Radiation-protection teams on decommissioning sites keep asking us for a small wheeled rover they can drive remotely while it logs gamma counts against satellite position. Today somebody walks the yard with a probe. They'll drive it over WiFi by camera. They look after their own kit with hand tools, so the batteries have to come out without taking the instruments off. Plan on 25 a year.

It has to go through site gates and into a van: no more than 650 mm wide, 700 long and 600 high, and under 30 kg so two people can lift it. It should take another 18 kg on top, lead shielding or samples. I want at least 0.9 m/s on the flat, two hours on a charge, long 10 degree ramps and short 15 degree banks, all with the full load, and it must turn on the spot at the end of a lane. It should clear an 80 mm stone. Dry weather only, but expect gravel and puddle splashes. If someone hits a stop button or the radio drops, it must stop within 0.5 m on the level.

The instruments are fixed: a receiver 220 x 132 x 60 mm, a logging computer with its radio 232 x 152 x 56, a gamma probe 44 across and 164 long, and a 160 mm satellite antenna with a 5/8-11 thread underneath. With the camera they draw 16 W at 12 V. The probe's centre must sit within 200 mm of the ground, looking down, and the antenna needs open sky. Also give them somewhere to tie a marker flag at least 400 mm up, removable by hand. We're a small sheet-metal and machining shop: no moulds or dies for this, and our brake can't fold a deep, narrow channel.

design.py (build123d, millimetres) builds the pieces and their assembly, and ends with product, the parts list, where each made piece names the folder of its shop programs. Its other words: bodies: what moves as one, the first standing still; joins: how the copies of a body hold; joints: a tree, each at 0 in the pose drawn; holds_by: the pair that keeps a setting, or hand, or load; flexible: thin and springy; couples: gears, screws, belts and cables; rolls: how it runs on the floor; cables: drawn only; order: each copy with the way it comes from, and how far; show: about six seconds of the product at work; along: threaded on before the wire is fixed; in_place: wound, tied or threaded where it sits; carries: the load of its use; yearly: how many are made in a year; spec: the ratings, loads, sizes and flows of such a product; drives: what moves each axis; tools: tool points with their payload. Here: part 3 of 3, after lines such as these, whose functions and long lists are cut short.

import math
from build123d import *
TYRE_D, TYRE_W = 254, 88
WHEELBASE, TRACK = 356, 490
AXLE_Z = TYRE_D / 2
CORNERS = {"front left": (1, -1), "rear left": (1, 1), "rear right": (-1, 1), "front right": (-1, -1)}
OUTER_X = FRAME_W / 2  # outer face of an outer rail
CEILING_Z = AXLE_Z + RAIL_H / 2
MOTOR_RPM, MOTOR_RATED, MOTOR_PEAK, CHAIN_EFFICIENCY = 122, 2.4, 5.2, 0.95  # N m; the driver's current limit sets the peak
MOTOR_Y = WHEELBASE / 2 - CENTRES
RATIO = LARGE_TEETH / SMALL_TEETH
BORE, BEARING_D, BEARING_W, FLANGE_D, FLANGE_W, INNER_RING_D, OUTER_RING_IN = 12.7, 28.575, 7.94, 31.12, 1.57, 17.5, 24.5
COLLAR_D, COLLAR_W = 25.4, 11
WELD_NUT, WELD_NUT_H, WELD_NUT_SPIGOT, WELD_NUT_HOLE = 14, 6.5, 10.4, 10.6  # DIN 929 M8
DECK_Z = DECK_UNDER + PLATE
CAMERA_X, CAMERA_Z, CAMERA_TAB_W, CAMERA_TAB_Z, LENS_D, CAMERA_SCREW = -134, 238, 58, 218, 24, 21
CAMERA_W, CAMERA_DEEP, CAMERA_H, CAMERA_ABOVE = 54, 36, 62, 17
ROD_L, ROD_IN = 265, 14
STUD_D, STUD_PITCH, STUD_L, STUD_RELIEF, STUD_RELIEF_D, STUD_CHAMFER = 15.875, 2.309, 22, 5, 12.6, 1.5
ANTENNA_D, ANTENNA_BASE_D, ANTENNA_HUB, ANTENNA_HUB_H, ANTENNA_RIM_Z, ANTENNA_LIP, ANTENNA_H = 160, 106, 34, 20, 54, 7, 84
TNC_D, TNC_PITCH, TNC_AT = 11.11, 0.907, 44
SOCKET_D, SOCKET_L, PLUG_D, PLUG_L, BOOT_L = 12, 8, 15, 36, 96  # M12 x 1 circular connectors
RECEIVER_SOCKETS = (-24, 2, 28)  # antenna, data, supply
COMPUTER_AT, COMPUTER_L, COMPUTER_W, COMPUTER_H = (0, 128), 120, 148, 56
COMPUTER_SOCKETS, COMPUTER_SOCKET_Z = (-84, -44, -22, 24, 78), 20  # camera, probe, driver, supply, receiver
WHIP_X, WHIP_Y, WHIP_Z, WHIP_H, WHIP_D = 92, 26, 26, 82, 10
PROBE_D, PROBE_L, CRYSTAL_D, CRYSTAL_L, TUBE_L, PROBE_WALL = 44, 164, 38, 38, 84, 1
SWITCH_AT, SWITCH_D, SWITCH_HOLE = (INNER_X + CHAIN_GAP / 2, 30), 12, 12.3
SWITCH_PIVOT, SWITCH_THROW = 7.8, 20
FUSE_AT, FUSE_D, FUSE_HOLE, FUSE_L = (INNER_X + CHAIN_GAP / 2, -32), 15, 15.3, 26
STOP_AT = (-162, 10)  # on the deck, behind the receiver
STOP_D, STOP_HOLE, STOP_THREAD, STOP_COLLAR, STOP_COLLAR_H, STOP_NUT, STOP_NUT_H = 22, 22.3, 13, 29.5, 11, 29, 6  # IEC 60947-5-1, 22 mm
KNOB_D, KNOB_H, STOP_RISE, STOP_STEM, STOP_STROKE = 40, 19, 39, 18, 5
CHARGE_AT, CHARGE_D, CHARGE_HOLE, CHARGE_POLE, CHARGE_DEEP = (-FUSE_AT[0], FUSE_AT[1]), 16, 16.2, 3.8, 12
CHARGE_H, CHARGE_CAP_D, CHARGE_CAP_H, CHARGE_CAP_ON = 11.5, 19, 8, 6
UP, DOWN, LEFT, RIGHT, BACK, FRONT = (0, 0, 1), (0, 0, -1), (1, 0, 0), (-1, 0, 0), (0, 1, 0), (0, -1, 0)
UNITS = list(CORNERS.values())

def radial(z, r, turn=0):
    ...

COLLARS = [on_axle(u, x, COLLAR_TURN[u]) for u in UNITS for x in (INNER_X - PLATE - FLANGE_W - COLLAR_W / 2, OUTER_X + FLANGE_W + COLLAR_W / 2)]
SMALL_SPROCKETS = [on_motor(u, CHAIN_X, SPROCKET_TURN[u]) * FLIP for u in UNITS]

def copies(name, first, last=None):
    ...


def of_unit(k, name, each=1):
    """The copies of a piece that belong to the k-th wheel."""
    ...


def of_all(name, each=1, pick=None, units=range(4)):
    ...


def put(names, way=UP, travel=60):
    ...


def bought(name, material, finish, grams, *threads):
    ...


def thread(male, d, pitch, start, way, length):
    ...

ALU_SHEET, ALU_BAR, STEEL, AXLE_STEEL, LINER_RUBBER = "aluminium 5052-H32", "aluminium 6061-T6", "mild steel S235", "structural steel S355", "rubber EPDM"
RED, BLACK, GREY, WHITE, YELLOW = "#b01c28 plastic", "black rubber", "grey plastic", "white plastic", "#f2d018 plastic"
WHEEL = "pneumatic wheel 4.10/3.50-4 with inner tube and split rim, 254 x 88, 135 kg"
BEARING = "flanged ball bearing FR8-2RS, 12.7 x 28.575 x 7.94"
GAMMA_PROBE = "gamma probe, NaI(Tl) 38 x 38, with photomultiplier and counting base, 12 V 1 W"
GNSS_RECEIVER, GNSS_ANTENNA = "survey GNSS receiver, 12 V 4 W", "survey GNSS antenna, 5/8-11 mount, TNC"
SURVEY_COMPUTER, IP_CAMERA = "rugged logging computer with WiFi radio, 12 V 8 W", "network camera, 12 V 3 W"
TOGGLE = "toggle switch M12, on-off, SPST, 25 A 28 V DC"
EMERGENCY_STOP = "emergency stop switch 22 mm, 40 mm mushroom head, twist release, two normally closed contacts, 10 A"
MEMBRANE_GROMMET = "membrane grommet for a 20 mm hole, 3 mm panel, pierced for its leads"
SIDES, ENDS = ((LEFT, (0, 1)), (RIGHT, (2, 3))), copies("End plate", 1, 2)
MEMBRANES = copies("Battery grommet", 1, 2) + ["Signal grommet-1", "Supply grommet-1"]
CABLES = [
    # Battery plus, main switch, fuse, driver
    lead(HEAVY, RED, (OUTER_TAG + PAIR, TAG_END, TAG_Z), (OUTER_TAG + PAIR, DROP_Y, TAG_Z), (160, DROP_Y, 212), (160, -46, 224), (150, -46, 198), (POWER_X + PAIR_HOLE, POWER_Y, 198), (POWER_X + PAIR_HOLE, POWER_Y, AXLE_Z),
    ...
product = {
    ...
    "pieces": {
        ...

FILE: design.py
        "Chain": bought("roller chain ANSI 25 (04C-1), 38 pitches, with connecting link", "steel", "blackened steel", 34),
        "Roll pin": bought("slotted spring pin ISO 8752 4 x 24", "spring steel", "oiled spring steel", 1.4),
        "Bearing outer ring": bought(BEARING, "bearing steel", "steel", 14),
        "Bearing inner ring": bought(BEARING, "bearing steel", "steel", 7),
        "Collar": bought("set screw shaft collar, bore 12.7, 25.4 x 11", "steel", "zinc steel", 30, thread(False, 6, 1, (BORE / 2, 0, 0), LEFT, (COLLAR_D - BORE) / 2)),
        "Tyre": bought(WHEEL, "rubber", "black rubber", 850),
        "Inner tube": bought(WHEEL, "butyl rubber", "black rubber", 190),
        "Outer rim half": bought(WHEEL, STEEL, "white paint", 230),
        "Inner rim half": bought(WHEEL, STEEL, "white paint", 230),
        "Battery": bought("sealed lead-acid battery 12 V 9 Ah, 151 x 65 x 94", "ABS", "black plastic", 2600),
        "Main switch": bought(TOGGLE, "brass", "nickel plated", 22, thread(True, SWITCH_D, 1, (0, 0, 0), UP, 12)),
        "Switch lever": bought(TOGGLE, "brass", "chrome", 5),
        "Switch nut": bought("panel nut M12 x 1", "brass", "nickel plated", 1.5, thread(False, SWITCH_D, 1, (0, 0, 0), UP, 2.5)),
        "Stop switch": bought(EMERGENCY_STOP, "PA6", "black plastic", 14, thread(True, STOP_D, 1.5, (0, 0, 0), DOWN, STOP_THREAD)),
        "Stop button": bought(EMERGENCY_STOP, "PA6", RED, 14),
        "Stop switch nut": bought(EMERGENCY_STOP, "PA6", GREY, 4, thread(False, STOP_D, 1.5, (0, 0, 0), UP, STOP_NUT_H)),
        "Stop contacts": bought(EMERGENCY_STOP, "PA6", GREY, 28),
        "Charge socket": bought("keyed panel socket 16 mm, two poles, female contacts, 7 A", "brass", "nickel plated", 12, thread(True, CHARGE_D, 1, (0, 0, 0), UP, CHARGE_H)),
        "Charge socket nut": bought("panel nut M16 x 1", "brass", "nickel plated", 1.4, thread(False, CHARGE_D, 1, (0, 0, 0), UP, 2)),
        "Charge socket cap": bought("screw cap M16 x 1 for the panel socket, with gasket", "brass", "nickel plated", 8, thread(False, CHARGE_D, 1, (0, 0, 0), UP, CHARGE_CAP_ON)),
        "Battery receptacle": bought("push-on receptacle 6.3, spring clip, fully insulated, with terminal cover", "PA6", "black plastic", 2),
        "Link fuse holder": bought("inline blade fuse holder with 25 A fuse", "PVC", "black plastic", 14),
        "Fuse holder": bought("panel fuse holder 6.3 x 32 with 20 A fuse", "bakelite", "black plastic", 14, thread(True, FUSE_D, 1, (0, 0, 0), DOWN, 11)),
        "Charge fuse holder": bought("panel fuse holder 6.3 x 32 with 5 A fuse", "bakelite", "black plastic", 14, thread(True, FUSE_D, 1, (0, 0, 0), DOWN, 11)),
        "Fuse holder nut": bought("panel nut M15 x 1", "PA6", "black plastic", 1, thread(False, FUSE_D, 1, (0, 0, 0), UP, 3)),
        "Grommet": bought("rubber grommet for a 20 mm hole, 20 x 15, 3 mm panel", "rubber", "black rubber", 2.2),
        **{f"{leads} grommet": bought(MEMBRANE_GROMMET, "rubber", "black rubber", 2.4) for leads in ("Battery", "Signal", "Supply")},
        "Hole plug": bought("hole plug 13 mm, flat head 16.5, panel 0.8 to 3.2", "pa66", "light grey plastic", 0.71),
        "Probe can": bought(GAMMA_PROBE, "aluminium", "aluminium", 65),
        "Scintillator": bought(GAMMA_PROBE, "sodium iodide", "white plastic", 160),
        "Photomultiplier": bought(GAMMA_PROBE, "glass in a mu-metal shield", "grey steel", 95),
        "Tube base": bought(GAMMA_PROBE, "PBT", "black plastic", 70, thread(True, SOCKET_D, 1, (0, 0, PROBE_L), UP, SOCKET_L)),
        "Receiver case": bought(GNSS_RECEIVER, "aluminium", "#f0cc10 paint", 1150),
        "Receiver bumper": bought(GNSS_RECEIVER, "PC", "#34383c plastic", 100),
        "Receiver panel": bought(GNSS_RECEIVER, "aluminium", "light grey paint", 50, *[thread(True, d, pitch, (1, y, 0), LEFT, SOCKET_L) for y, d, pitch in zip(RECEIVER_SOCKETS, (TNC_D, SOCKET_D, SOCKET_D), (TNC_PITCH, 1, 1))]),
        "Antenna base": bought(GNSS_ANTENNA, "aluminium", "light grey paint", 560, thread(False, STUD_D, STUD_PITCH, (0, 0, 0), UP, STUD_L + 2), thread(True, TNC_D, TNC_PITCH, (TNC_AT, 0, ANTENNA_HUB_H), DOWN, SOCKET_L)),
        "Antenna radome": bought(GNSS_ANTENNA, "ASA", "white plastic", 160),
        "Computer case": bought(SURVEY_COMPUTER, "aluminium", "#1f3470 paint", 850, *[thread(True, SOCKET_D, 1, (x, -COMPUTER_W / 2, COMPUTER_SOCKET_Z), FRONT, SOCKET_L) for x in COMPUTER_SOCKETS[1:-1]]),
        "Computer end caps": bought(SURVEY_COMPUTER, "PC", "#1c1e24 plastic", 350, *[thread(True, SOCKET_D, 1, (x, -COMPUTER_W / 2 - 2, COMPUTER_SOCKET_Z), FRONT, SOCKET_L) for x in (COMPUTER_SOCKETS[0], COMPUTER_SOCKETS[-1])],
                                    *[thread(True, TNC_D, TNC_PITCH, (s * WHIP_X, COMPUTER_W / 2 + 2, WHIP_Z), BACK, SOCKET_L) for s in (1, -1)]),
        "Whip antenna": bought("whip antenna 2.4 GHz with swivel RP-TNC plug", "TPU", "black plastic", 18, thread(False, TNC_D, TNC_PITCH, (0, 0, 0), UP, SOCKET_L)),
        "Camera": bought(IP_CAMERA, "aluminium", "black paint", 130, *[thread(False, 3, 0.5, (s * CAMERA_SCREW, 0, 0), DOWN, 7) for s in (1, -1)], thread(True, SOCKET_D, 1, (CAMERA_W / 2, CAMERA_ABOVE - CAMERA_H + 16, -CAMERA_DEEP / 2), LEFT, SOCKET_L)),
        "Camera lens": bought(IP_CAMERA, "glass", "clear", 2),
        "Antenna plug": bought("TNC plug with long boot", "brass", YELLOW, 22, thread(False, TNC_D, TNC_PITCH, (0, 0, 0), UP, SOCKET_L)),
        "Coax plug": bought("TNC plug with boot", "brass", YELLOW, 14, thread(False, TNC_D, TNC_PITCH, (0, 0, 0), UP, SOCKET_L)),
        "Plug": bought("keyed circular plug M12 x 1, moulded", "TPU", "black plastic", 12, thread(False, SOCKET_D, 1, (0, 0, 0), UP, SOCKET_L)),
        "Inline connector": bought("keyed two-pole inline connector, 15 A, mated pair", "PC", RED, 8),
        "Cable tie": {**bought("cable tie 4.8 x 200, nylon", "PA6", "white plastic", 1.2), "flexible": True},
        "Tie mount": bought("self-adhesive tie mount 19 x 19 with cable tie 3.6", "PA6", "black plastic", 1.2),
        "Hood sleeve": bought("aluminium round spacer M4 x 5, plain, outside 8", "aluminium", "plain aluminium", 0.48),
        "Hood washer": bought("large or penny washer ISO7093 M4, 12 x 1, zinc steel", "mild steel", "zinc steel", 0.77),
        "Clinch nut": {"bought": "CLINCH M4"},
        "Standoff": {"bought": "STANDOFF M3x10"},
        "Motor washer": {"bought": "ISO7089 M4"},
        "Motor screw with thread lock": {"bought": "ISO4762 M4x12"},
        "Motor sprocket set screw with thread lock": {"bought": "ISO4026 M3x4"},
        "Axle sprocket set screw with thread lock": {"bought": "ISO4026 M5x5"},
        "Collar set screw with thread lock": {"bought": "ISO4026 M6x6"},
        "Wheel bolt with thread lock": {"bought": "ISO4017 M8x16", "finish": "zinc steel"},
        "Wheel nut": bought("hexagon weld nut DIN 929 M8, unplated", STEEL, "blackened steel", 6, thread(False, 8, 1.25, (0, 0, 0), UP, WELD_NUT_H)),
        "Rim screw": {"bought": "ISO7380 M6x12", "finish": "zinc steel"},
        "Rim nut": {"bought": "ISO7040 M6", "finish": "zinc steel"},
        "Small screw with thread lock": {"bought": "ISO7045 M3x8"},
        "Belly screw with thread lock": {"bought": "ISO7380 M4x8"},
        "Strap screw with thread lock": {"bought": "ISO7380 M4x8"},
        "Bracket screw with thread lock": {"bought": "ISO7380 M4x10"},
        "Hood screw with thread lock": {"bought": "ISO7380 M4x12"},
        "Post screw with thread lock": {"bought": "ISO7380 M6x16"},
        "Mast screw with thread lock": {"bought": "ISO7380 M6x20"},
        "Pole screw with thread lock": {"bought": "ISO7380 M4x6"},
        "Tie rod with thread lock": {"bought": f"ROD M6x{ROD_L}", "finish": "blackened steel"},
        "Wing nut": {"bought": "DIN315 M6", "finish": "blackened steel"},
    },
    "bodies": {
        "chassis": ["Top plate-1"],
        **{f"{name} wheel": [c for piece, each in (("Axle", 1), ("Hub plate", 1), ("Wheel nut", 4), ("Wheel pilot", 1), ("Tyre", 1), ("Inner tube", 1), ("Outer rim half", 1), ("Inner rim half", 1),
                                                   ("Rim screw", 2), ("Rim nut", 2), ("Wheel bolt with thread lock", 4), ("Collar", 2), ("Collar set screw with thread lock", 2),
                                                   ("Bearing inner ring", 2), ("Axle sprocket", 1), ("Axle sprocket set screw with thread lock", 1), ("Roll pin", 1)) for c in of_unit(k, piece, each)] for k, name in enumerate(CORNERS)},
        **{f"{name} motor": of_unit(k, "Motor shaft") + of_unit(k, "Motor sprocket") + of_unit(k, "Motor sprocket set screw with thread lock", 2) for k, name in enumerate(CORNERS)},
        "switch lever": ["Switch lever-1"],
        "stop button": ["Stop button-1"],
    },
    "joins": [
        # TIG welds at the tabs and in the corners
        *[[rail, plate, "weld"] for rail in copies("Outer rail", 1, 2) + copies("Inner rail", 1, 2) for plate in ENDS + ["Top plate-1"]],
        *[[plate, "Top plate-1", "weld"] for plate in ENDS],
        *[[f"Gusset-{k + 1}", plate, "weld"] for k, (sx, sy) in enumerate(UNITS) for plate in (f"Inner rail-{1 + (sx < 0)}", ENDS[sy > 0])],
        *[[f"Rail tie-{n}", f"{rail}-{n}", "weld"] for n in (1, 2) for rail in ("Outer rail", "Inner rail")],
        *[[f"{piece}-{n}", f"Axle-{n}", "weld"] for n in range(1, 5) for piece in ("Hub plate", "Wheel pilot")],
        *[[weld_nut, f"Hub plate-{k + 1}", "weld"] for k in range(4) for weld_nut in of_unit(k, "Wheel nut", 4)],
        # A spring pin is 4.4 across before it is driven in, and has its hole's size here
        *[[f"Roll pin-{n}", f"{piece}-{n}", "press"] for n in range(1, 5) for piece in ("Axle", "Axle sprocket")],
        # Clinch nuts and standoffs are squeezed in until the sheet flows into their grooves, which are left off
        *[[clinch, sheet, "press"] for clinch, sheet in zip(copies("Clinch nut", 1, 26), copies("Gusset", 1, 4) + copies("Rail tie", 1, 2) + ["Top plate-1"] * 12 + ["Deck-1"] * 8)],
        *[[standoff, "Top plate-1", "press"] for standoff in copies("Standoff", 1, 10)],
        *[[f"Grommet-{n + 1}", sheet, "snap"] for n, sheet in enumerate(("Inner rail-1", "Inner rail-2", "Deck-1", "Deck-1"))],
        *[[grommet, "Top plate-1", "snap"] for grommet in MEMBRANES],
        *[[blank, f"Outer rail-{n + 1}", "snap"] for n, (_, units) in enumerate(SIDES) for blank in of_all("Hole plug", 4, units=units)],
        *[[f"Battery receptacle-{n + 1}", f"Battery-{n // 2 + 1}", "clamp"] for n in range(4)],
        # Pads, liner and tie mounts are self-adhesive; the probe's rings take contact adhesive, and the link's fuse holder mounting tape
        *[[f"{foam} pad-{n}", f"{foam} {strap}-{n}", "glue"] for foam, strap, count in (("Battery", "bracket", 2), ("Receiver", "strap", 2), ("Computer", "strap", 1)) for n in range(1, count + 1)],
        *[[ring, "Probe can-1", "glue"] for ring in copies("Probe ring", 1, 2)],
        *[[mount, sheet, "glue"] for mount, sheet in zip(copies("Tie mount", 1, 10), ["Top plate-1"] * 7 + ["Deck-1"] * 3)],
        ["Deck liner-1", "Deck-1", "glue"],
        ["Link fuse holder-1", "Top plate-1", "glue"],
        ["Cable tie-1", "Pole-1", "tie"],
    ],
    "joints": [
        *[{"name": f"{name} {part}", "type": "hinge", "on": "chassis", "moves": f"{name} {part}", "at": [sx * OUTER_X, sy * y, AXLE_Z], "axis": LEFT} for part, y in (("wheel", WHEELBASE / 2), ("motor", MOTOR_Y)) for name, (sx, sy) in CORNERS.items()],
        {"name": "main switch", "type": "hinge", "on": "chassis", "moves": "switch lever", "at": [*SWITCH_AT, CEILING_Z + SWITCH_PIVOT], "axis": RIGHT, "range": [0, SWITCH_THROW], "holds_by": ["Switch lever-1", "Main switch-1"]},
        {"name": "emergency stop", "type": "slide", "on": "chassis", "moves": "stop button", "at": [*STOP_AT, DECK_Z], "axis": DOWN, "range": [0, STOP_STROKE], "holds_by": ["Stop button-1", "Stop switch-1"]},  # it latches when pressed, and the twist that frees it is left off
    ],
    "couples": [{"follows": f"{name} motor", "drive": f"{name} wheel", "between": [f"Motor sprocket-{k + 1}", f"Axle sprocket-{k + 1}"], "belt": f"Chain-{k + 1}", "ratio": RATIO} for k, name in enumerate(CORNERS)],
    "drives": [{"joint": f"{name} wheel", "by": [f"Gearbox-{k + 1}", f"Motor shaft-{k + 1}"], "rated": round(MOTOR_RATED * RATIO * CHAIN_EFFICIENCY, 1), "peak": round(MOTOR_PEAK * RATIO * CHAIN_EFFICIENCY, 1), "speed": round(6 * MOTOR_RPM / RATIO), "brake": False} for k, name in enumerate(CORNERS)],
    "rolls": {"along": FRONT, "wheels": [[f"{name} wheel", f"Tyre-{k + 1}"] for k, name in enumerate(CORNERS)]},
    "tools": [{"on": "Deck-1", "at": [0, 0, DECK_Z], "payload_kg": 18}],
    "carries": [{"on": ["Deck-1"], "newtons": 180}],
    "cables": CABLES,
    "order": [
        # Frame: welded in a jig; then each axle's two bearing seats are bored in line
        {"put": ENDS[:1]},
        put(copies("Outer rail", 1, 2) + copies("Inner rail", 1, 2), BACK),
        put(ENDS[1], BACK),
        put(copies("Gusset", 1, 4) + copies("Rail tie", 1, 2), DOWN),
        put(copies("Clinch nut", 1, 6)),
        {"group": "top plate", "steps": [{"put": ["Top plate-1"]}, put(copies("Clinch nut", 7, 18), DOWN), put(copies("Standoff", 1, 10))]},
        put("@top plate"),
        put(MEMBRANES + copies("Tie mount", 1, 7)),
        *[{"put": copies("Grommet", n), "path": [[x, 0, 0], [0, 0, -60]]} for n, x in ((1, -20), (2, 20))],
        put(copies("Post", 1, 5)),
        put(copies("Post screw with thread lock", 1, 5), DOWN, 80),
        # Switch, fuses, charge socket and boards
        put(["Main switch-1", "Switch lever-1"], DOWN, 100),
        put("Charge socket-1", DOWN, 100),
        put(["Switch nut-1", "Charge socket nut-1", "Fuse holder-1", "Charge fuse holder-1"]),
        put(copies("Fuse holder nut", 1, 2), DOWN),
        put("Charge socket cap-1"),
        put(["Motor driver board-1", "Converter board-1"], DOWN),
        put(copies("Small screw with thread lock", 1, 10), DOWN),
        # Motors
        *[step for k, (sx, _) in enumerate(UNITS) for step in (
            {"group": f"gearmotor {k + 1}", "steps": [{"put": [f"{piece}-{k + 1}" for piece in ("Gearbox", "Motor", "Encoder", "Motor shaft")]}, put(of_unit(k, "Motor spacer"), (sx, 0, 0), 30)]},
            {"put": [f"@gearmotor {k + 1}"], "path": [[-20 * sx, 0, 0], [0, 0, -70]]})],
        *[put(of_all("Ferrite bead", 2, units=units), way, 10) for way, units in ((BACK, (0, 3)), (FRONT, (1, 2)))],
        *[step for way, units in SIDES for step in (
            put(of_all("Motor washer", 4, units=units), way),
            put(of_all("Motor screw with thread lock", 4, units=units), way),
            {"put": of_all("Motor sprocket", units=units), "path": [[15 * way[0], 0, 0], [0, 0, -60]]})],
        *[put(f"Motor sprocket set screw with thread lock-{2 * k + n + 1}", tuple((place * radial(0, 0, 90 * n)).z_axis.direction), 50) for k, place in enumerate(SMALL_SPROCKETS) for n in (0, 1)],
        # Axles
        *[step for way, units in SIDES for step in (
            {"put": of_all("Bearing outer ring", 2, 0, units) + of_all("Bearing inner ring", 2, 0, units), "path": [[-60 * way[0], 0, 0], [0, 0, -60]]},
            put(of_all("Bearing outer ring", 2, 1, units) + of_all("Bearing inner ring", 2, 1, units), way, 30),
            put(of_all("Axle sprocket", units=units), DOWN))],
        *[step for k, (sx, sy) in enumerate(UNITS) for step in (
            {"group": f"axle {k + 1}", "steps": [
                {"put": of_unit(k, "Hub plate")},
                put(of_unit(k, "Wheel nut", 4), (-sx, 0, 0), 30),
                put(of_unit(k, "Axle"), (-sx, 0, 0), 30),
                put(of_unit(k, "Wheel pilot"), (sx, 0, 0), 30),
                put(of_unit(k, "Collar", 2)[1], (-sx, 0, 0), 90)]},
            put(f"@axle {k + 1}", (sx, 0, 0), 100),
            {"put": of_unit(k, "Collar", 2)[:1], "path": [[-55 * sx, 0, 0], [0, 0, -60]]},
            put(of_unit(k, "Collar set screw with thread lock", 2), tuple(COLLARS[2 * k].x_axis.direction), 60),
            {"put": of_unit(k, "Axle sprocket set screw with thread lock"), "path": [[0, -25 * sy, 0], [0, 0, -60]]})],
        put(of_all("Roll pin"), DOWN),
        # Each chain is closed with its connecting link while the motor stands slack; the motor is then slid back, and a straight key tightens its screws through the outer rail. The chain is one solid
        {"put": of_all("Chain"), "in_place": "opened"},
        *[put(of_all("Hole plug", 4, units=units), way, 20) for way, units in SIDES],
        put("Belly plate-1", DOWN, 110),  # once the frame is wired
        put(copies("Belly screw with thread lock", 1, 6), DOWN),
        # Wheels: each is screwed together and blown up on the bench
        *[step for k, (sx, _) in enumerate(UNITS) for step in (
            {"group": f"wheel {k + 1}", "steps": [
                {"put": [f"{piece}-{k + 1}" for piece in ("Tyre", "Inner tube", "Outer rim half", "Inner rim half")]},
                put(of_unit(k, "Rim screw", 2), (sx, 0, 0), 80),
                put(of_unit(k, "Rim nut", 2), (-sx, 0, 0), 80)]},
            put(f"@wheel {k + 1}", (sx, 0, 0), 100),
            put(of_unit(k, "Wheel bolt with thread lock", 4), (sx, 0, 0), 80))],
        # Batteries and probe. Unplugged and with its four screws out, a battery slides 25 inboard with its tray and bracket, and then out to the rear under the deck. The link fuse goes in last of all
        put(copies("Battery tray", 1, 2), UP, 120),
        put(copies("Battery", 1, 2), UP, 120),
        *[step for n in (1, 2) for step in (
            {"group": f"bracket {n}", "steps": [{"put": copies("Battery bracket", n)}, put(copies("Battery pad", n), DOWN, 110)]},
            put(f"@bracket {n}", UP, 120))],
        put(copies("Bracket screw with thread lock", 1, 8), UP, 120),
        put(copies("Battery receptacle", 1, 4), FRONT, 20),
        put("Link fuse holder-1", UP, 120),
        {"group": "probe", "steps": [{"put": ["Probe can-1", "Scintillator-1", "Photomultiplier-1", "Tube base-1"]}, put("Probe ring-1", RIGHT), put("Probe ring-2", LEFT), put("Plug-4", LEFT)]},
        put("@probe", UP, 120),
        put("Probe hood-1", UP, 120),
        put(copies("Hood sleeve", 1, 4), UP, 120),
        put(copies("Hood washer", 1, 4), UP, 120),
        put(copies("Hood screw with thread lock", 1, 4), UP, 120),
        # Deck
        {"group": "deck", "steps": [
            {"put": ["Deck-1"]},
            put(copies("Clinch nut", 19, 26) + copies("Tie mount", 8, 9) + ["Mast washer-2"], DOWN),
            put("Deck liner-1", DOWN),
            put(copies("Grommet", 3, 4) + ["Tie mount-10", "Mast washer-1"]),
            put("Antenna mast-1"),
            put("Mast screw with thread lock-1", DOWN),  # tightened with the antenna tried on, and the mast turned until its socket points left
            put(["Stop switch-1", "Stop button-1"]),
            put("Stop switch nut-1", DOWN),
            put("Stop contacts-1", DOWN),
            {"put": ["Camera-1", "Camera lens-1"], "path": [[0, 20, 0], [0, 0, -60]]},
            put(copies("Small screw with thread lock", 11, 12), FRONT),
            put("Plug-3", LEFT),
            put(["Receiver case-1", "Receiver panel-1", *copies("Receiver bumper", 1, 2)], UP, 150),
            put(["Computer case-1", "Computer end caps-1"], UP, 150),
            *[step for name, n in (("Receiver", 1), ("Receiver", 2), ("Computer", 1)) for step in (
                {"group": f"{name} strap {n}", "steps": [{"put": copies(f"{name} strap", n)}, put(copies(f"{name} pad", n), DOWN, 70)]},
                put(f"@{name} strap {n}", UP, 150))],
            put(copies("Strap screw with thread lock", 1, 8), UP, 150),
            put(["Coax plug-1", *copies("Plug", 1, 2)], LEFT, 150),
            {"put": copies("Plug", 5, 9), "path": [[0, -12, 0], [0, 0, 150]]},
            put("Inline connector-1"),
            put(copies("Whip antenna", 1, 2), BACK)]},
        put("@deck", UP, 100),
        put(copies("Post screw with thread lock", 6, 9) + ["Tie rod with thread lock-1"]),  # the rod stays in its post: the deck lifts off over it
        put("Pole foot-1", UP, 260),
        put("Pole-1", UP, 260),
        put("Pole screw with thread lock-1", LEFT),
        put("Pole cap-1"),
        put("Wing nut-1"),
        {"put": ["Cable tie-1"], "in_place": "tied"},
        put(["Antenna base-1", "Antenna radome-1"], UP, 160),
        {"put": ["Antenna plug-1"], "path": [[0, 0, -12], [60, 0, 0]]},  # only once the antenna is screwed home
    ],
    "show": [
        {"move": {"main switch": SWITCH_THROW}, "seconds": 0.4},
        {"move": {"roll": 900}, "seconds": 2.4},
        {"move": {"roll": 1000}, "seconds": 1},
        {"move": {"roll": 0}, "seconds": 2.4},
    ],
    "spec": {"size": [TRACK + TYRE_W, WHEELBASE + TYRE_D, None], "grams": 25000, "volts": 24, "watts": 70, "run_hours": 2, "use": "vehicle, outdoor"},
}
